**Small air-powered angular gripper for take-out robots**

**Who and why**
- Injection moulders need a robot tool that pulls sprues and small parts from the open mould.
- Dealers sell it to users who fit it themselves, straight onto the robot's valve.

**What it must do**
- Two swinging jaws hold sprues from 3 mm and parts up to 25 mm.
- Carry 0.1 kg at 3 g in all.
- Press with 15 N at the middle of each gripping face at 6 bar.
- Centre the part within 0.5 mm.
- Reach at least 25 mm ahead of the body.
- Open or close within 0.25 s.
- Let go when the air is vented.

**Limits**
- At most 90 mm long, 50 mm wide and 20 mm thick at any point of the stroke, without air fitting.
- At most 60 g.

**Fits to**
- Bracket: two M4 threads side by side, 10 mm apart, 6.7 mm from the rear face.
- Air: one 4 mm tube on an M5 fitting, fed by a 3/2 valve with filtered air at 2.5 to 8 bar.
- A user's 4 mm round magnetic switch must slide in and sense the stroke.

**Duty and environment**
- Ten million cycles at 6 bar, with no throttle in the line.
- Parts come out at up to 100 °C and must not be marked.
- Users renew worn gripping faces without tools.

**Volume and cost**
- 1,500 a year.
- A mid-priced tool: cost matters, but failures on the robot cost the user more.

**Our shop**
- We do general machining, light fabrication, assembly and testing. Outside firms supply castings, mouldings, sheet work, springs, heat treatment, coatings and standard pneumatic parts.

**Design reasoning**

**What the grip has to hold**

At 3 g, 0.1 kg pulls with 0.1 × 9.81 × 3 = 2.9 N. I assume a friction coefficient of 0.5 for a soft face on plastic. Two faces at 15 N then hold 2 × 15 × 0.5 = 15 N, about five times the load. Strength is set by 8 bar, and by a part that the mould still holds off centre. If the jaws are tied together to centre the part, one jaw then takes the force of both.

**Two pistons across the body**

One lengthwise piston could spread the jaw tails with a cone. With a 10 mm bore it gives 44 N at 6 bar. To move each tail 5.6 mm with 11.2 mm of stroke, at a friction coefficient of 0.15, it leaves about 31 N on each tail. That is some 12 N at the pads when closed, short of 15. A 12 mm bore would recover the force, but with the same walls it makes the body 2 mm thicker, and neither bore can pass between bracket screws 10 mm apart.

I lay the bore across the body instead, 14 mm behind the pivots, with two pistons back to back. Air enters between them, and each pushes its own tail directly. Each gives 0.6 × 78.5 − 3 = 44 N at 6 bar and 60 N at 8 bar, taking 3 N for seal drag.

**Levers, swing and pads**

The pivots stand 17 mm apart. Each tail touches its piston 15 mm behind the pivot, and the middle of the pad lies 29.3 mm ahead of it. Open, the pads stand 30 mm apart at their corners, or 29.6 mm over the outermost studs. Their tips meet at about 20.5°. The stop is at 22°, so the tips are squeezed and a thin sprue is pinched.

The spring's moment comes off the piston's. Open, the grip is (44 × 15 − 52) / 29.3 = 20.8 N. Closed, the piston's lever is 13.9 mm, and (44 × 13.9 − 86) / 29.3 = 17.9 N. At 2.5 bar the piston still gives 16.6 × 13.9 = 231 N mm against 86, so the jaws close.

**Making the jaws share the middle**

Free jaws would press equally but let the part sit anywhere between them. I gear the heels together 1:1 on a pitch radius of 8.5 mm. Each heel has two teeth, 3 mm wide, one above the other and facing opposite ways. One jaw shape, turned over, then meshes with its twin in both directions.

**Opening without air**

One air line leaves the opening to a spring. It lies between the jaws, 5.3 mm ahead of the pivots. If its ends were held square in the jaws it would have to bend through 44°, so they rest on a telescopic guide instead. This is a rod in a sleeve, with domed heads that rock in a socket in each jaw.

The spring is 5.2 mm across, of 0.7 mm stainless wire with 19 active coils. It goes from 30.5 mm free to 22.4 mm open and 18.1 mm closed, which gives 9.8 and 15 N at 1.21 N/mm. Its peak stress is 1.234 × 8 × 15 × 4.5 / (π × 0.7³) = 618 MPa. At home it returns each piston with 52 / 15 = 3.5 N, against an estimated 2 N of greased, vented seal drag. A spring of 0.75 mm wire with 18 coils, 31 mm long when free, would return it with 5.3 N. But closed, it would take 129 N mm instead of 86, and at 2.5 bar the pad tips would press with only (231 − 129) / 41.8 = 2.4 N each, too little for the 2.9 N load.

**Taming the end blows**

Both end stops are metal. Open, the pistons meet each other; closed, the heels meet the root of the slot. With no throttle in the line, a free airway would let the jaws hit hard enough to crack them in time. The 2.2 mm airway therefore ends in a fixed orifice, 0.5 mm across and 1 mm long, with a nineteenth of the area. It brakes both strokes. The price is a hole that dirt can block, so the air must be filtered.

**Body**

The body is aluminium 6061-T6, turned from bar to 25 mm, milled and hard anodised. At 1,500 a year a casting tool has little to earn back, and the bore, slot and threads would need cutting anyway. Flats 13 mm apart leave 3.25 mm cheeks beside the 6.5 mm jaw slot and 1.5 mm of wall over the bore. The bore goes right through, so it is cut in one pass, then polished after coating.

**Jaws**

The jaws are 7075-T6, milled from bar and anodised, for strength at the plate's root. That section is about 6.4 × 2.5 mm and lies about 13 mm from the middle of the pad. At 8 bar a centred part gives 29 × 13 / 6.7 = 56 MPa there before the notch is counted, and twice that if one jaw takes all.

**Pads and pistons**

The pads are moulded silicone, which stands the heat and is too soft to scratch plastic. Two crossed V troughs seat round parts either way. Four barbed plugs snap into the plate, which are meant to let a worn pad be pulled off by hand. The pistons are turned brass, which slides on the coated bore and doesn't shield the switch magnets.

**Bought parts, air and switch**

I buy 2.5 × 12 mm hardened dowels, 7 × 10 × 2.1 mm nitrile U-cups and 4 × 2 mm magnets. With the part at the middle of the pads, a dowel is loaded most when one jaw takes the whole grip at 8 bar. The teeth then pass on 848 / 8.5 = 100 N along the body and thrust the jaws apart with 36 N, so the dowel also carries 60 + 58 + 10 + 36 = 164 N across it. Together that is 192 N, or 20 MPa in double shear. The M5 port sits in the middle of the rear face, and its drilling passes between the M4 holes with 0.9 mm of wall. An undercut groove parallel to the bore holds the user's switch. The gripper itself has no cable.

**Assembly and service**

The greased pistons, with magnets and seals in, go into the bore from each side. The pads snap onto the jaws. The first jaw slides in from its flank, and its pin is pressed from below into the upper cheek, which lies on an anvil so that the fork can't close. The spring on its guide is set into that jaw's socket. The second jaw slides in against the spring, into mesh, and is pinned. With the spring free, the rod is already 2 mm inside the sleeve. Each gripper is then cycled at 8 bar and checked for leaks, gap and force.

**Check against the brief**

*Size:* met. It is 79.5 mm long open and at most 81.5 mm during the swing, 43 mm wide and 17 mm thick, against 90, 50 and 20 mm.

*Mass:* met by estimate, at about 50 g of the 60 g allowed.

*Range:* met, 3 to 25 mm, as the pads open to 29.6 mm and close until their tips meet. Thin sprues are held by the pad tips only.

*Grip:* to be tested. It works out at 17.9 N or more at the middle of each pad at 6 bar, but friction at the pivot, tail and spring socket may take 1 N or more of that. At the tips it falls to about 526 / 41.8 = 12.6 N.

*Payload:* met at 6 bar with friction at 0.5, where even the tips hold more than three times the load. To be tested at 2.5 bar on thin parts, where the margin is slim. With a friction coefficient of 0.15, tail, pivot and spring socket take 0.15 × (16.6 × 3.1 + 34.5 × 1.25 + 15 × 2.5) = 20 N mm. The tips then press with (231 − 86 − 20) / 41.8 = 3.0 N each. On assumed friction that is too close to the 2.9 N to count as shown. Unless samples prove a margin, the bore must grow or the buyer be asked for a higher lowest pressure. The soft spring, chosen for the grip at 2.5 bar, costs return force and opening time.

*Reach:* met, about 31 mm where 25 mm is asked.

*Centring:* to be tested. Up to 0.9° of play in the teeth, shared by both jaws, shifts the part by about 0.2 mm.

*Speed:* to be tested. I estimate up to 70 ms to close and 210 ms to open. About 20 ms of the opening is the price of the soft spring: the bore must empty to 0.5 bar before the pistons move back, where the stiffer spring would start them at 0.9 bar, and they then push the air out more weakly. The opening must be timed against the 250 ms allowed.

*Release when vented:* to be tested. The return margin is slim with the soft spring, 3.5 N at home against an estimated 2 N of seal drag, and friction at pivot and socket takes some of it, so the first samples must prove it. The gripper also drops its part if the air fails. As the part may be at 100 °C, the instructions, still to be written, must let parts travel only inside the robot's guard.

*Bracket and air:* met, with two M4 threads 10 mm apart, 6.7 mm from the rear face, and an M5 port.

*Switch:* at 4 mm it fits its 4.1 mm groove; that it senses the stroke is to be tested.

*Heat:* met by the silicone, which stands about 200 °C against 100 °C. The nitrile seals take about 100 °C and common neodymium magnets 80 °C, so the pistons' temperature in steady running must be measured.

*Marking:* to be tested, as the studs press on hot plastic.

*Pad change without tools:* to be tested, as the pull that frees the barbs is unproven.

*Life:* to be tested. With the notch counted, I estimate 149 MPa at the plate's root at 6 bar with the whole load on one tip, against about 167 MPa for long life. At 8 bar the same case gives about 208 MPa, which is safe once but not for ever. I accept that, as the ten million cycles are asked for at 6 bar; a 2.9 mm plate would bring it to about 208 × (2.5 / 2.9)² = 155 MPa. Fatigue of the spring, at 404 to 618 MPa, and of the teeth is still to be worked out.

*Dirt:* the bore mouths have no wipers, so dust can reach the outer lands of the pistons. The life test must include dust, and wipers be added if the bore wears.

*Cost:* not costed. Parts, coating and assembly must be priced at 1,500 a year before release.

design.py (build123d, millimetres) builds the pieces and their assembly, and ends with product, the parts list, where each made piece names the folder of its shop programs. Its other words: bodies: what moves as one, the first standing still; joins: how the copies of a body hold; joints: a tree, each at 0 in the pose drawn; stops: copies that meet at the end of a range; loops: pins that close a linkage; couples: gears, screws, belts and cables; followers: pushed along until they touch; springs: their two ends; order: each copy with the way it comes from, and how far; show: about six seconds of the product at work; stands: false if it is held, hung or bolted down; mounted: what a wall, door or bench holds; along: threaded on before the wire is fixed; bends: pressed aside as the other moves; part_of: the larger machine; yearly: how many are made in a year; spec: the ratings, loads, sizes and flows of such a product; drives: what moves each axis; tools: tool points with their payload.

FILE: design.py
"""Pneumatic angular gripper: two opposed pistons in a cross bore close the geared jaws, a spring opens them."""
from math import cos, pi, radians, sin, sqrt

from build123d import *


# Body: a round bar with two flats. Its origin lies midway between the pivots, x toward the rear.
BODY_D = 25
BODY_T = 13
BODY_L = 48
NOSE_X = -10.3
REAR_X = NOSE_X + BODY_L
NOSE_R = 25
NOSE_EDGE_R = 2
EDGE_BREAK = 0.3
PIVOT_Y = 8.5
SLOT_W = 6.5
SLOT_ROOT_X = 4.5
SLOT_FLOOR_Y = 11.6
SLOT_CORNER_R = 3
MOUNT_X = 31
MOUNT_PITCH = 10
MOUNT_D = 4  # M4 x 0.7 through, for the tool's bracket
MOUNT_THREAD_PITCH = 0.7
MOUNT_CHAMFER = 0.2
GROOVE_X = 21
GROOVE_D = 4.1
GROOVE_MOUTH = 2.7
GROOVE_DEPTH = 3.9
GROOVE_Z = BODY_T / 2 - GROOVE_DEPTH + GROOVE_D / 2

# Cylinder and air way
BORE_X = 14
BORE_D = 10  # right through, polished to Ra 0.4 after anodising, and greased
MOUTH_D = 10.6
BORE_LEAD = 0.5  # 30 degree lead-in for the seal
PORT_D = 5  # M5 x 0.8 air port for a push-in fitting with gasket
PORT_PITCH = 0.8
PORT_DEPTH = 5
PORT_DRILL_DEPTH = 7.5
AIRWAY_D = 2.2  # from the port to just short of the bore
AIRWAY_END_X = 20.5
ORIFICE_D = 0.5  # fixed throttle into the bore, between the two seals: it brakes the jaws both ways
ORIFICE_END_X = 18.5
DRILL_POINT = 0.3  # length of a 118 degree point, in diameters

# Pivots: hardened ISO 8734 dowels, m6. Each slips through the lower cheek and the jaw and is pressed flush into
# the upper cheek, which lies on the anvil, so that the press can't close the fork.
PIN_D = 2.5
PIN_OVER = 0.005  # the middle of m6
PIN_L = 12
PIN_CHAMFER = 0.25
PIN_SEAT_D = 2.485  # upper cheek: 2.5 P7, 0.008 to 0.024 tight
PIN_SEAT_CHAMFER = 0.15
PIN_GUIDE_D = 2.52  # lower cheek: a slip fit
PIVOT_BORE_D = 2.58  # 0.05 of play once anodised; greased
LEAD_IN = 0.3

# Jaw: its origin is on the pivot, y outward
SWING = 22  # degrees to the stop; the tips of the pads meet at 20.5 and are squeezed from there on
SIDE_PLAY = 0.15  # anodising takes 0.05 of it
COAT_GROWTH = 0.025  # what hard anodising takes from a gap between two coated faces
ARM_T = SLOT_W - SIDE_PLAY
PLATE_L = 25
PLATE_W = 17
PLATE_T = 2.5
PLATE_ROOT_R = 1
PLATE_CORNER_R = 1
TIP_X = -41.8
OPEN_GAP = 30
PAD_T = 4
PLATE_IN_Y = OPEN_GAP / 2 + PAD_T - PIVOT_Y
PLATE_OUT_Y = PLATE_IN_Y + PLATE_T
PLATE_ROOT_X = TIP_X + PLATE_L
PLATE_X = TIP_X + PLATE_L / 2
NUB_X, NUB_R = 15, 2.5  # round end of the tail, level with the pivot, which rides on the piston
HEEL_Y = -9.5  # the heel carries the teeth; its back is the closed stop
HEEL_ROOT_Y = -5
HEEL_FRONT_X = -2.4
HEEL_TIP_R = 0.3
HEEL_LEAD = 0.5  # guides the jaw into the slot
SEAT_X, SEAT_Y = -5.3, 2.2  # centre of the socket in which the spring's guide rocks; greased
SEAT_D = 5
SEAT_FACE_Y = -2  # a boss deepens the pocket's side walls, which carry the arm's tension to the heel
SEAT_FRONT_X = -6
SEAT_RAMP = 2.8  # the boss rises from the crank at 45 degrees
SEAT_COVE_Y, SEAT_COVE_R = -3.2, 3  # and runs out into the heel
POCKET_W, POCKET_DEPTH = 5.5, 5.8  # takes the end of the spring; the socket is in its floor
POCKET_RELIEF = 1.3  # the pocket is this much longer toward the pads, for the spring's swing
POCKET_X = SEAT_X - POCKET_RELIEF / 2
COVE_R = 2.2  # smallest inside radius of the outline
PLUG_PITCH_X = 11
PLUG_PITCH_Z = 9.5
PLUG_HOLE_D = 2.5
RECESS_D = 4.3
RECESS_DEPTH = 1.5

# The heels are geared together 1:1, so that the jaws centre the part. Each has two teeth of half its thickness, one
# above the other and facing opposite ways: turned over, the jaw meshes with its twin both ways round
PRESSURE_ANGLE = 20
FLANK_ANGLE = -6.5  # degrees from the line of the pivots to the flanks, with the jaws open
FLANK_PLAY = 0.04  # off each flank; anodising takes a third of it
FLANK_ARC_R = PIVOT_Y * sin(radians(PRESSURE_ANGLE))
FLANK_X = -FLANK_ARC_R * cos(radians(PRESSURE_ANGLE))
FLANK_Y = FLANK_ARC_R * sin(radians(PRESSURE_ANGLE)) - PIVOT_Y
FLANK_R = FLANK_ARC_R - FLANK_PLAY
TOOTH_ROOT_Y = -6.5
TOOTH_ROOT_R = 1.1
TOOTH_W = 3

# Pad: two crossed V troughs, studded but for the four corners
TROUGH_W, TROUGH_DEPTH = 19.5, 2
CROSS_TROUGH_W, CROSS_TROUGH_DEPTH = 13.5, 1.8
TROUGH_R = 6  # at the floor and at both shoulders
STUD_PITCH = 1.65
STUD_COLUMNS, STUD_ROWS = 14, 10
STUD_D, STUD_TIP_D, STUD_H = 0.8, 0.5, 0.45
STUD_SINK = 0.2
PLUG_DRAW = 0.1  # the necks are this much short, so that the barbs draw the pad onto the plate
BARB_D = 3.2
BARB_TIP_D = 2.4

# Piston, seal and switch magnet
PISTON_D = 9.93
PISTON_L = PIVOT_Y - NUB_R  # 5 mm of it is still guided at full stroke
PISTON_BOSS_D, PISTON_BOSS_H = 6, 0.2  # at home the two bosses meet, and let the air between the pistons
GLAND_D, GLAND_W, GLAND_Z = 7, 2.5, 1.3  # groove for a miniature U-cup 7 x 10 x 2.1, whose lips face the air
SEAL_H = 2.1
SEAL_HEEL_PLAY = 0.1
SEAL_LIP_T, SEAL_LIP_SQUEEZE, SEAL_LIP_L, SEAL_CUP_DEPTH = 0.45, 0.15, 0.9, 1.2
MAGNET_D, MAGNET_H = 4, 2  # unlike poles face each other
MAGNET_SEAT_D, MAGNET_SEAT_DEPTH = 4.1, 2.4

# Spring guide: a rod that slides in a sleeve. Their domed heads rock in the jaws' sockets, so that the spring stays
# straight as the jaws turn. The origin of each is the centre of its dome
DOME_D = 4.92
DOME_BASE = 0.5  # the shoulder that seats the spring lies this far from the centre, toward the crown
STEM_D = 3.5
SLEEVE_L, COLLAR_L, ROD_L = 15.5, 1, 16  # from the centre of the dome
SLEEVE_BORE_D, SLEEVE_BORE_DEPTH = 2, 15
ROD_D = 1.88  # thinly greased; the play lets the air out of the sleeve
GUIDE_CHAMFER = 0.25
GUIDE_Y = PIVOT_Y + SEAT_Y

# Return spring, ends closed and ground
SPRING_OD = 5.2
SPRING_WIRE = 0.7  # soft enough for the tips to hold the load at 2.5 bar
SPRING_COILS = 19
SPRING_FREE = 30.5
SPRING_L = 2 * (GUIDE_Y + DOME_BASE)

MID_Z = PLATE_W / 2
STROKE = NUB_X * sin(radians(SWING))
RATED_BAR, MAX_BAR = 6, 8
SEAL_DRAG = 3  # newtons under pressure, an estimate; greased and vented about 2, against 3.5 from the spring
GRIP_NEWTONS, MAX_GRIP_NEWTONS = 15, 29  # at the middle of each pad: working, and the most at 8 bar


def thrust(bar):
    """Force of one piston less the drag of its seal, in newtons."""
    return round(bar / 10 * pi * BORE_D**2 / 4 - SEAL_DRAG)


def heel_x(y):
    """The heel's face, which lies flat on the root of the slot when the jaw is closed and both are anodised."""
    return (SLOT_ROOT_X - COAT_GROWTH + y * sin(radians(SWING))) / cos(radians(SWING))


# Corners of the jaw's outline: x, y, radius
JAW_OUTLINE = [
    (TIP_X, PLATE_OUT_Y, 0),
    (-12.2, PLATE_OUT_Y, 5),  # shoulder
    (-7.3, 5.5, 9),  # waist
    (8.2, 7.4, 12),  # back of the tail
    (15, 3.4, 6),
    (NUB_X + NUB_R, 2.6, 1),
    (NUB_X + NUB_R, -NUB_R, NUB_R),  # nub
    (NUB_X - NUB_R, -NUB_R, NUB_R),
    (NUB_X - NUB_R, 2.2, COVE_R),  # arch over the rim of the bore
    (8.3, 4.7, 5),
    (3, 3.8, COVE_R),
    (heel_x(HEEL_ROOT_Y), HEEL_ROOT_Y, 3),  # heel
    (heel_x(HEEL_Y), HEEL_Y, HEEL_TIP_R),
    (HEEL_FRONT_X, HEEL_Y, HEEL_TIP_R),
    (HEEL_FRONT_X, SEAT_COVE_Y, SEAT_COVE_R),  # boss of the spring seat
    (SEAT_FRONT_X, SEAT_FACE_Y, 4),
    (SEAT_FRONT_X - SEAT_RAMP, SEAT_FACE_Y + SEAT_RAMP, COVE_R),
    (-10.7, 1.8, 4),  # inside of the crank
    (-15.2, PLATE_IN_Y, COVE_R),
    (TIP_X, PLATE_IN_Y, 0),
]


def rounded_outline(corners):
    """A face bounded by straight lines, with a tangent arc at each corner (x, y, radius)."""
    points = [Vector(x, y) for x, y, _ in corners]
    ends = []
    for before, corner, after, (_, _, r) in zip(points[-1:] + points, points, points[1:] + points[:1], corners):
        way_in, way_out = (corner - before).normalized(), (after - corner).normalized()
        run = r * way_in.cross(way_out).length / (1 + way_in.dot(way_out))
        ends.append((corner - way_in * run, corner + way_out * run, way_in))
    edges = []
    for (start, end, way), (following, _, _) in zip(ends, ends[1:] + ends[:1]):
        if start != end:
            edges.append(Edge.make_tangent_arc(start, way, end))
        if end != following:
            edges.append(Edge.make_line(end, following))
    return Face(Wire(edges))


def body_profile():
    """Half section of the turned blank: domed nose, barrel and rear face."""
    radius = BODY_D / 2
    rim_x = NOSE_X + NOSE_R - sqrt(NOSE_R**2 - radius**2)
    with BuildSketch() as profile:
        with BuildLine():
            RadiusArc((NOSE_X, 0), (rim_x, radius), NOSE_R)
            Polyline((rim_x, radius), (REAR_X, radius), (REAR_X, 0), (NOSE_X, 0))
        make_face()
        fillet(profile.vertices().group_by(Axis.Y)[-1].sort_by(Axis.X)[0], NOSE_EDGE_R)
        chamfer(profile.vertices().group_by(Axis.Y)[-1].sort_by(Axis.X)[-1], EDGE_BREAK)
    return profile.sketch


def make_body():
    faces = [Plane.XY.offset(BODY_T / 2), Plane.YX.offset(BODY_T / 2)]
    port_drill_r = (PORT_D - PORT_PITCH) / 2
    airway_r, orifice_r = AIRWAY_D / 2, ORIFICE_D / 2
    with BuildPart() as body:
        revolve(body_profile(), Axis.X)
        for face in faces:
            split(bisect_by=face, keep=Keep.BOTTOM)

        # Jaw slot, round the core that holds the cylinder
        with BuildSketch():
            with Locations((BORE_X, 0)):
                Rectangle(BORE_X - NOSE_X + 1, BODY_D + 2, align=(Align.MAX, Align.CENTER))
            with Locations((SLOT_ROOT_X, 0)):
                RectangleRounded(REAR_X, 2 * SLOT_FLOOR_Y, SLOT_CORNER_R, align=(Align.MIN, Align.CENTER), mode=Mode.SUBTRACT)
        extrude(amount=SLOT_W / 2, both=True, mode=Mode.SUBTRACT)

        # Cross bore, with a lead-in at both flanks
        with BuildSketch():
            with Locations((BORE_X, 0)):
                Polygon((0, 0), (BORE_D / 2, 0), (BORE_D / 2, SLOT_FLOOR_Y - BORE_LEAD),
                        (MOUTH_D / 2, SLOT_FLOOR_Y), (MOUTH_D / 2, BODY_D), (0, BODY_D), align=None)
            mirror(about=Plane.XZ)
        revolve(axis=Axis((BORE_X, 0, 0), (0, 1, 0)), mode=Mode.SUBTRACT)

        # Air port, airway and orifice
        with BuildSketch(Plane.XZ):
            Polygon((REAR_X, 0), (REAR_X, PORT_D / 2 + MOUNT_CHAMFER), (REAR_X - MOUNT_CHAMFER, PORT_D / 2),
                    (REAR_X - PORT_DEPTH, PORT_D / 2), (REAR_X - PORT_DEPTH, port_drill_r),
                    (REAR_X - PORT_DRILL_DEPTH, port_drill_r),
                    (REAR_X - PORT_DRILL_DEPTH - 2 * DRILL_POINT * (port_drill_r - airway_r), airway_r),
                    (AIRWAY_END_X, airway_r), (AIRWAY_END_X - 2 * DRILL_POINT * (airway_r - orifice_r), orifice_r),
                    (ORIFICE_END_X, orifice_r), (ORIFICE_END_X, 0), align=None)
        revolve(axis=Axis.X, mode=Mode.SUBTRACT)

        # Switch groove
        with BuildSketch(Plane.XZ):
            with Locations((GROOVE_X, GROOVE_Z)):
                Circle(GROOVE_D / 2)
                Rectangle(GROOVE_MOUTH, GROOVE_D, align=(Align.CENTER, Align.MIN))
        extrude(amount=BODY_D, both=True, mode=Mode.SUBTRACT)

        # Pin seats in the upper cheek, their guides in the lower one, and the mounting holes, all chamfered
        for turn, d, mouth in ((0, PIN_SEAT_D, PIN_SEAT_CHAMFER), (180, PIN_GUIDE_D, LEAD_IN)):
            with Locations(Rot(X=turn) * Pos(0, 0, BODY_T / 2)):
                with GridLocations(0, 2 * PIVOT_Y, 1, 2):
                    CounterSinkHole(d / 2, d / 2 + mouth, BODY_T / 2, 90)
                with Locations((MOUNT_X, 0)), GridLocations(0, MOUNT_PITCH, 1, 2):
                    CounterSinkHole(MOUNT_D / 2, MOUNT_D / 2 + MOUNT_CHAMFER, counter_sink_angle=90)
    return body.part


def tooth_gap():
    """The room behind a flank that faces +x from the pitch point; the other jaw's tooth runs in it."""
    with BuildSketch() as gap:
        with Locations((FLANK_X, TOOTH_ROOT_Y)):
            Rectangle(PIVOT_Y, PIVOT_Y / 2, align=(Align.MIN, Align.MAX))
        with Locations((FLANK_X, FLANK_Y)):
            Circle(FLANK_R, mode=Mode.SUBTRACT)
        fillet(gap.vertices().group_by(Axis.Y)[-1].sort_by(Axis.X)[0], TOOTH_ROOT_R)
    return gap.sketch


def make_jaw():
    with BuildPart() as jaw:
        extrude(rounded_outline(JAW_OUTLINE), PLATE_W / 2, both=True)

        # The arm is thinned from both sides; the plate keeps the full width
        with BuildSketch(Plane.XZ):
            with Locations((PLATE_ROOT_X, ARM_T / 2)):
                RectangleRounded(2 * PLATE_L, PLATE_W, PLATE_ROOT_R, align=Align.MIN)
            mirror(about=Plane.XZ)
        extrude(amount=PLATE_L, both=True, mode=Mode.SUBTRACT)

        # Corners of the plate
        fillet([edge for end in (0, -1) for edge in jaw.edges().filter_by(Axis.Y).group_by(Axis.Z)[end]], PLATE_CORNER_R)

        # Teeth: a gap behind the upper one, and ahead of the lower one
        for turn in (0, 180):
            with BuildSketch(Plane(Rot(Z=FLANK_ANGLE) * Rot(Y=turn)).offset(TOOTH_W - ARM_T / 2)):
                add(tooth_gap())
            extrude(amount=ARM_T, mode=Mode.SUBTRACT)

        # Lead-in on the heel
        with BuildSketch(Plane.YZ):
            Polygon((HEEL_Y, ARM_T / 2 - HEEL_LEAD), (HEEL_Y + HEEL_LEAD, ARM_T / 2), (HEEL_Y, ARM_T / 2), align=None)
            mirror(about=Plane.XZ)
        extrude(amount=SLOT_ROOT_X, both=True, mode=Mode.SUBTRACT)

        # Pivot bore
        for turn in (0, 180):
            with Locations(Rot(X=turn) * Pos(0, 0, ARM_T / 2)):
                CounterSinkHole(PIVOT_BORE_D / 2, PIVOT_BORE_D / 2 + LEAD_IN, counter_sink_angle=90)

        # Spring pocket, with the socket in its floor
        with BuildSketch(Plane.XZ.offset(-SEAT_FACE_Y - POCKET_DEPTH)):
            with Locations((POCKET_X, 0)):
                SlotCenterToCenter(POCKET_RELIEF, POCKET_W)
        extrude(amount=POCKET_DEPTH + SEAT_COVE_R, mode=Mode.SUBTRACT)
        with Locations((SEAT_X, SEAT_Y)):
            Sphere(SEAT_D / 2, rotation=(90, 0, 0), mode=Mode.SUBTRACT)

        # Holes for the pad's plugs: recessed behind, chamfered in front
        with Locations(Pos(PLATE_X, PLATE_OUT_Y) * Rot(X=-90)), GridLocations(PLUG_PITCH_X, PLUG_PITCH_Z, 2, 2):
            CounterBoreHole(PLUG_HOLE_D / 2, RECESS_D / 2, RECESS_DEPTH, PLATE_T)
        with Locations(Pos(PLATE_X, PLATE_IN_Y) * Rot(X=90)), GridLocations(PLUG_PITCH_X, PLUG_PITCH_Z, 2, 2):
            CounterSinkHole(PLUG_HOLE_D / 2, PLUG_HOLE_D / 2 + LEAD_IN, PLATE_T, 90)
    return jaw.part


def stud_places():
    """A grid of points on the floor of the troughs, without the four corners."""
    places = []
    for column in range(STUD_COLUMNS):
        for row in range(STUD_ROWS):
            x, y = (column - (STUD_COLUMNS - 1) / 2) * STUD_PITCH, (row - (STUD_ROWS - 1) / 2) * STUD_PITCH
            depth = max(TROUGH_DEPTH * (1 - 2 * abs(x) / TROUGH_W), CROSS_TROUGH_DEPTH * (1 - 2 * abs(y) / CROSS_TROUGH_W))
            if depth > STUD_SINK:
                places.append((x, y, PAD_T - depth - STUD_SINK))
    return places


def make_pad():
    """The back lies on z = 0, the gripping face looks up."""
    neck = PLATE_T - RECESS_DEPTH - PLUG_DRAW
    with BuildPart() as pad:
        with BuildSketch():
            RectangleRounded(PLATE_L, PLATE_W, PLATE_CORNER_R)
        extrude(amount=PAD_T)

        # Crossed troughs
        for plane, width, depth in ((Plane.XZ, TROUGH_W, TROUGH_DEPTH), (Plane.YZ, CROSS_TROUGH_W, CROSS_TROUGH_DEPTH)):
            with BuildSketch(plane) as trough:
                Polygon((0, PAD_T - depth), (width / 2, PAD_T), (width, PAD_T), (width, 2 * PAD_T),
                        (-width, 2 * PAD_T), (-width, PAD_T), (-width / 2, PAD_T), align=None)
                fillet(trough.vertices().filter_by_position(Axis.X, -width, width, (False, False)), TROUGH_R)
            extrude(amount=PLATE_L, both=True, mode=Mode.SUBTRACT)

        # Studs
        with Locations(*stud_places()):
            Cone(STUD_D / 2, STUD_TIP_D / 2, STUD_H + STUD_SINK, align=(Align.CENTER, Align.CENTER, Align.MIN))

        # Barbed plugs
        with GridLocations(PLUG_PITCH_X, PLUG_PITCH_Z, 2, 2):
            Cylinder(PLUG_HOLE_D / 2, neck, align=(Align.CENTER, Align.CENTER, Align.MAX))
            with Locations((0, 0, -neck)):
                Cone(BARB_TIP_D / 2, BARB_D / 2, RECESS_DEPTH, align=(Align.CENTER, Align.CENTER, Align.MAX))
    return pad.part


def make_piston():
    """The air side lies on z = 0, the face that pushes the tail looks up."""
    radius = PISTON_D / 2
    with BuildPart() as piston:
        with BuildSketch(Plane.XZ) as section:
            Rectangle(PISTON_BOSS_D / 2, PISTON_BOSS_H, align=Align.MIN)
            with Locations((0, PISTON_BOSS_H)):
                Rectangle(radius, PISTON_L - PISTON_BOSS_H, align=Align.MIN)
            chamfer(section.vertices().group_by(Axis.X)[-1], LEAD_IN)
            with Locations((GLAND_D / 2, GLAND_Z)):
                Rectangle(radius, GLAND_W, align=Align.MIN, mode=Mode.SUBTRACT)
        revolve(axis=Axis.Z)
        with Locations(Rot(X=180)):
            CounterSinkHole(MAGNET_SEAT_D / 2, MAGNET_SEAT_D / 2 + LEAD_IN, MAGNET_SEAT_DEPTH, 90)
    return piston.part


def make_spring():
    with BuildPart() as spring:
        with BuildSketch():
            Circle(SPRING_OD / 2)
            Circle(SPRING_OD / 2 - SPRING_WIRE, mode=Mode.SUBTRACT)
        extrude(amount=SPRING_L)
    return spring.part


def guide_profile(length):
    """Half section of a domed head, crown down, and of the stem that centres the spring."""
    with BuildSketch() as profile:
        Circle(DOME_D / 2)
        with Locations((0, -DOME_BASE)):
            Rectangle(DOME_D, DOME_D, align=(Align.MIN, Align.MAX), mode=Mode.INTERSECT)
            Rectangle(STEM_D / 2, DOME_BASE + length, align=Align.MIN)
        chamfer(profile.vertices().group_by(Axis.Y)[-1].sort_by(Axis.X)[-1], GUIDE_CHAMFER)
    return Plane.XZ * profile.sketch


def make_guide_sleeve():
    radius, point = SLEEVE_BORE_D / 2, DRILL_POINT * SLEEVE_BORE_D
    with BuildPart() as sleeve:
        revolve(guide_profile(SLEEVE_L), Axis.Z)

        # Drilled bore, with a lead-in for the rod
        with BuildSketch(Plane.XZ):
            with Locations((0, SLEEVE_L)):
                Polygon((0, 0), (0, -SLEEVE_BORE_DEPTH - point), (radius, -SLEEVE_BORE_DEPTH), (radius, -GUIDE_CHAMFER),
                        (radius + GUIDE_CHAMFER, 0), align=None)
        revolve(axis=Axis.Z, mode=Mode.SUBTRACT)
    return sleeve.part


def make_guide_rod():
    with BuildPart() as rod:
        revolve(guide_profile(COLLAR_L), Axis.Z)
        Cylinder(ROD_D / 2, ROD_L, align=(Align.CENTER, Align.CENTER, Align.MIN))
        chamfer(rod.edges().filter_by(GeomType.CIRCLE).sort_by(Axis.Z)[-1], GUIDE_CHAMFER)
    return rod.part


def make_pin():
    with BuildPart() as pin:
        Cylinder((PIN_D + PIN_OVER) / 2, PIN_L, align=(Align.CENTER, Align.CENTER, Align.MIN))
        chamfer(pin.edges().filter_by(GeomType.CIRCLE), PIN_CHAMFER)
    return pin.part


def make_seal():
    """The U-cup as sold, with its lips on z = 0; they press into gland and bore."""
    inner, outer = GLAND_D / 2, BORE_D / 2
    inner_lip, outer_lip = inner - SEAL_LIP_SQUEEZE, outer + SEAL_LIP_SQUEEZE
    with BuildPart() as seal:
        with BuildSketch(Plane.XZ):
            Polygon((inner_lip, 0), (inner_lip + SEAL_LIP_T, 0), ((inner + outer) / 2, SEAL_CUP_DEPTH), (outer_lip - SEAL_LIP_T, 0),
                    (outer_lip, 0), (outer - SEAL_HEEL_PLAY, SEAL_LIP_L), (outer - SEAL_HEEL_PLAY, SEAL_H),
                    (inner + SEAL_HEEL_PLAY, SEAL_H), (inner + SEAL_HEEL_PLAY, SEAL_LIP_L), align=None)
        revolve(axis=Axis.Z)
    return seal.part


def make_magnet():
    with BuildPart() as magnet:
        Cylinder(MAGNET_D / 2, MAGNET_H, align=(Align.CENTER, Align.CENTER, Align.MIN))
    return magnet.part


if __name__ == "__main__":
    body, jaw, pad, piston = make_body(), make_jaw(), make_pad(), make_piston()
    spring, pin, seal, magnet = make_spring(), make_pin(), make_seal(), make_magnet()
    sleeve, rod = make_guide_sleeve(), make_guide_rod()
    far, near = Location((0, 0, MID_Z)), Location((0, 0, MID_Z), (180, 0, 0))
    on_pivot = Location((0, PIVOT_Y, 0))
    on_plate = on_pivot * Location((PLATE_X, PLATE_IN_Y, 0), (90, 0, 0))
    in_socket = on_pivot * Location((SEAT_X, SEAT_Y, 0), (90, 0, 0))
    in_bore = Location((BORE_X, 0, 0), (-90, 0, 0))
    in_gland = in_bore * Location((0, 0, GLAND_Z + GLAND_W - SEAL_H))
    in_seat = in_bore * Location((0, 0, MAGNET_SEAT_DEPTH - MAGNET_H))
    assembly = Compound(children=[
        far * body,  # Body-1
        far * on_pivot * jaw,  # Jaw-1
        near * on_pivot * jaw,  # Jaw-2
        far * on_plate * pad,  # Pad-1
        near * on_plate * pad,  # Pad-2
        Location((0, PIVOT_Y, MID_Z + BODY_T / 2 - PIN_L)) * pin,  # Pivot pin-1
        Location((0, -PIVOT_Y, MID_Z + BODY_T / 2 - PIN_L)) * pin,  # Pivot pin-2
        far * in_bore * piston,  # Piston-1
        near * in_bore * piston,  # Piston-2
        far * in_gland * seal,  # Piston seal-1
        near * in_gland * seal,  # Piston seal-2
        far * in_seat * magnet,  # Magnet-1
        near * in_seat * magnet,  # Magnet-2
        Location((SEAT_X, -SPRING_L / 2, MID_Z), (-90, 0, 0)) * spring,  # Return spring-1
        far * in_socket * sleeve,  # Guide sleeve-1
        near * in_socket * rod,  # Guide rod-1
    ])

# Supply: filtered air, oiled or not, 2.5 to 8 bar, from the robot's 3/2 valve to the M5 port. It has no electrics of its own.
# Lubrication: bore, seals, piston faces, pivots, teeth, sockets, spring and guide get NLGI 2 lithium grease, safe on NBR, as they go in.
product = {
    "name": "Pneumatic angular gripper",
    "yearly": 1500,
    "pieces": {
        "Body": {"folder": "body", "material": "aluminium 6061-T6", "finish": "black anodised"},
        "Jaw": {"folder": "jaw", "material": "aluminium 7075-T6", "finish": "black anodised"},
        "Pad": {"folder": "pad", "material": "silicone", "finish": "#1450c8 rubber"},
        "Piston": {"folder": "piston", "material": "brass C360", "finish": "brass"},
        "Return spring": {"folder": "return_spring", "material": "stainless steel 304", "finish": "stainless steel"},
        "Guide sleeve": {"folder": "guide_sleeve", "material": "brass C360", "finish": "brass"},
        "Guide rod": {"folder": "guide_rod", "material": "stainless steel 303", "finish": "stainless steel"},
        "Pivot pin": {"bought": f"hardened dowel pin ISO 8734 {PIN_D}x{PIN_L}", "material": "bearing steel 100Cr6", "finish": "steel", "grams": 0.46},
        "Piston seal": {"bought": f"U-cup piston seal {GLAND_D}x{BORE_D}x{SEAL_H}", "material": "rubber NBR", "finish": "black rubber", "grams": 0.1},
        "Magnet": {"bought": f"MAGNET {MAGNET_D}x{MAGNET_H}"},
    },
    "bodies": {
        "body": ["Body-1", "Pivot pin-1", "Pivot pin-2"],
        "far piston": ["Piston-1", "Piston seal-1", "Magnet-1"],
        "near piston": ["Piston-2", "Piston seal-2", "Magnet-2"],
        "far jaw": ["Jaw-1", "Pad-1"],
        "near jaw": ["Jaw-2", "Pad-2"],
        "guide sleeve": ["Guide sleeve-1", "Return spring-1"],
        "guide rod": ["Guide rod-1"],
    },
    "joins": [
        ["Pivot pin-1", "Body-1", "press"], ["Pivot pin-2", "Body-1", "press"],
        ["Pad-1", "Jaw-1", "snap"], ["Pad-2", "Jaw-2", "snap"],
        ["Magnet-1", "Piston-1", "glue"], ["Magnet-2", "Piston-2", "glue"],
    ],
    "joints": [
        {"name": "far piston", "type": "slide", "on": "body", "moves": "far piston", "at": [BORE_X, 0, MID_Z], "axis": [0, 1, 0], "range": [0, STROKE]},
        {"name": "near piston", "type": "slide", "on": "body", "moves": "near piston", "at": [BORE_X, 0, MID_Z], "axis": [0, -1, 0], "range": [0, STROKE]},
        {"name": "far jaw", "type": "hinge", "on": "body", "moves": "far jaw", "at": [0, PIVOT_Y, MID_Z], "axis": [0, 0, 1], "range": [0, SWING]},
        {"name": "near jaw", "type": "hinge", "on": "body", "moves": "near jaw", "at": [0, -PIVOT_Y, MID_Z], "axis": [0, 0, -1], "range": [0, SWING]},
        {"name": "guide sleeve", "type": "ball", "on": "far jaw", "moves": "guide sleeve", "at": [SEAT_X, GUIDE_Y, MID_Z], "axis": [0, 1, 0], "range": [-SWING, SWING]},
        {"name": "guide rod", "type": "ball", "on": "near jaw", "moves": "guide rod", "at": [SEAT_X, -GUIDE_Y, MID_Z], "axis": [0, 1, 0], "range": [-SWING, SWING]},
    ],
    "loops": [  # the rod bears in the sleeve at its tip and at the sleeve's mouth
        {"between": ["guide sleeve", "guide rod"], "type": "slot", "along": [0, 1, 0], "at": [SEAT_X, y, MID_Z], "axis": [0, 0, 1]}
        for y in (ROD_L - GUIDE_Y - 1, GUIDE_Y - SLEEVE_L + 1)],
    "couples": [{"follows": "near jaw", "drive": "far jaw", "ratio": 1, "between": ["Jaw-2", "Jaw-1"]}],
    "followers": [
        {"joint": "far jaw", "between": ["Jaw-1", "Piston-1"], "toward": -1},
        {"joint": "near piston", "between": ["Piston-2", "Jaw-2"], "toward": 1},  # the air keeps it on its tail
    ],
    "stops": [  # a piston's way out ends at the tail of its jaw, once the heel is on the root of the slot
        {"joint": "far piston", "at": 0, "between": ["Piston-1", "Piston-2"]},
        {"joint": "near piston", "at": 0, "between": ["Piston-2", "Piston-1"]},
        {"joint": "far jaw", "at": SWING, "between": ["Jaw-1", "Body-1"]},
        {"joint": "near jaw", "at": SWING, "between": ["Jaw-2", "Body-1"]},
    ],
    "bends": [["Pad-1", "Pad-2"], ["Pad-2", "Pad-1"]],  # closed on nothing, the silicone tips squeeze each other by 1 mm of their 4
    "springs": [{"copy": "Return spring-1", "from": ["guide rod", [SEAT_X, -SPRING_L / 2, MID_Z]], "to": ["guide sleeve", [SEAT_X, SPRING_L / 2, MID_Z]]}],
    "drives": [  # one port feeds both pistons, outward only, and the teeth make them move as one; the orifice limits the speed
        {"joint": "far piston", "by": ["Body-1", "Piston-1"], "rated": thrust(RATED_BAR), "peak": thrust(MAX_BAR), "speed": 50},
        {"joint": "near piston", "by": ["Body-1", "Piston-2"], "rated": thrust(RATED_BAR), "peak": thrust(MAX_BAR), "speed": 50},
    ],
    "tools": [{"on": "Pad-1", "at": [PLATE_X, OPEN_GAP / 2 + TROUGH_DEPTH, MID_Z], "payload_kg": 0.1}],
    "order": [
        {"put": ["Body-1"]},  # the bore is greased; a stepped pusher sets each piston to its depth
        {"group": "far piston", "steps": [
            {"put": ["Piston-1"]},
            {"put": ["Magnet-1"], "from": [0, -1, 0], "travel": 6},
            {"put": ["Piston seal-1"], "from": [0, -1, 0], "travel": 6}]},
        {"put": ["@far piston"], "from": [0, 1, 0], "travel": 16},
        {"group": "near piston", "steps": [
            {"put": ["Piston-2"]},
            {"put": ["Magnet-2"], "from": [0, 1, 0], "travel": 6},
            {"put": ["Piston seal-2"], "from": [0, 1, 0], "travel": 6}]},
        {"put": ["@near piston"], "from": [0, -1, 0], "travel": 16},
        {"group": "far jaw", "steps": [
            {"put": ["Jaw-1"]},
            {"put": ["Pad-1"], "from": [0, -1, 0], "travel": 6}]},
        {"put": ["@far jaw"], "from": [0, 1, 0], "travel": 18},
        {"put": ["Pivot pin-1"], "from": [0, 0, -1], "travel": 16},  # until it meets the anvil under the upper cheek
        {"group": "spring guide", "steps": [
            {"put": ["Guide sleeve-1"]},
            {"put": ["Return spring-1"], "from": [0, -1, 0], "travel": 20},
            {"put": ["Guide rod-1"], "from": [0, -1, 0], "travel": 20}]},
        {"put": ["@spring guide"], "from": [0, -1, 0], "travel": 30},
        {"group": "near jaw", "steps": [
            {"put": ["Jaw-2"]},
            {"put": ["Pad-2"], "from": [0, 1, 0], "travel": 6}]},
        {"put": ["@near jaw"], "from": [0, -1, 0], "travel": 18},
        {"put": ["Pivot pin-2"], "from": [0, 0, -1], "travel": 16},
    ],
    "show": [
        {"move": {"far piston": STROKE / 2, "near piston": STROKE / 2}, "seconds": 1.2},
        {"move": {"far piston": 0, "near piston": 0}, "seconds": 1},
        {"move": {"far piston": STROKE, "near piston": STROKE}, "seconds": 1.4},
        {"move": {"far piston": STROKE, "near piston": STROKE}, "seconds": 1},
        {"move": {"far piston": 0, "near piston": 0}, "seconds": 1.4},
    ],
    "stands": False,
    "mounted": ["Body-1"],
    "part_of": "take-out robot of an injection-moulding machine",
    "spec": {
        "size": [REAR_X - TIP_X, 2 * (PIVOT_Y + PLATE_OUT_Y), PLATE_W],
        "grams": 46,
        "mates": [["Body-1", "M5"], ["Body-1", "M4"]],
        # The two pistons work on one geared axis: both thrusts against the grip of both pads
        "work": [{"drive": "far piston", "by": "fluid", "out": f"{side} jaw", "travel": SWING,
                  "newtons": 2 * GRIP_NEWTONS * -PLATE_X, "rated": 2 * thrust(RATED_BAR)} for side in ("far", "near")],
        "loads": [{"in": "Body-1", "bar": MAX_BAR},
                  {"on": "Pad-1", "newtons": MAX_GRIP_NEWTONS, "way": [0, 1, 0], "at": [PLATE_X, OPEN_GAP / 2 + TROUGH_DEPTH, MID_Z]},
                  {"on": "Pad-2", "newtons": MAX_GRIP_NEWTONS, "way": [0, -1, 0], "at": [PLATE_X, -OPEN_GAP / 2 - TROUGH_DEPTH, MID_Z]}],
        "flows": [{"of": "air", "bar": MAX_BAR, "in": [REAR_X - 1, 0, MID_Z], "out": [BORE_X + BORE_D / 2, 0, MID_Z], "bore": ORIFICE_D}],
    },
}
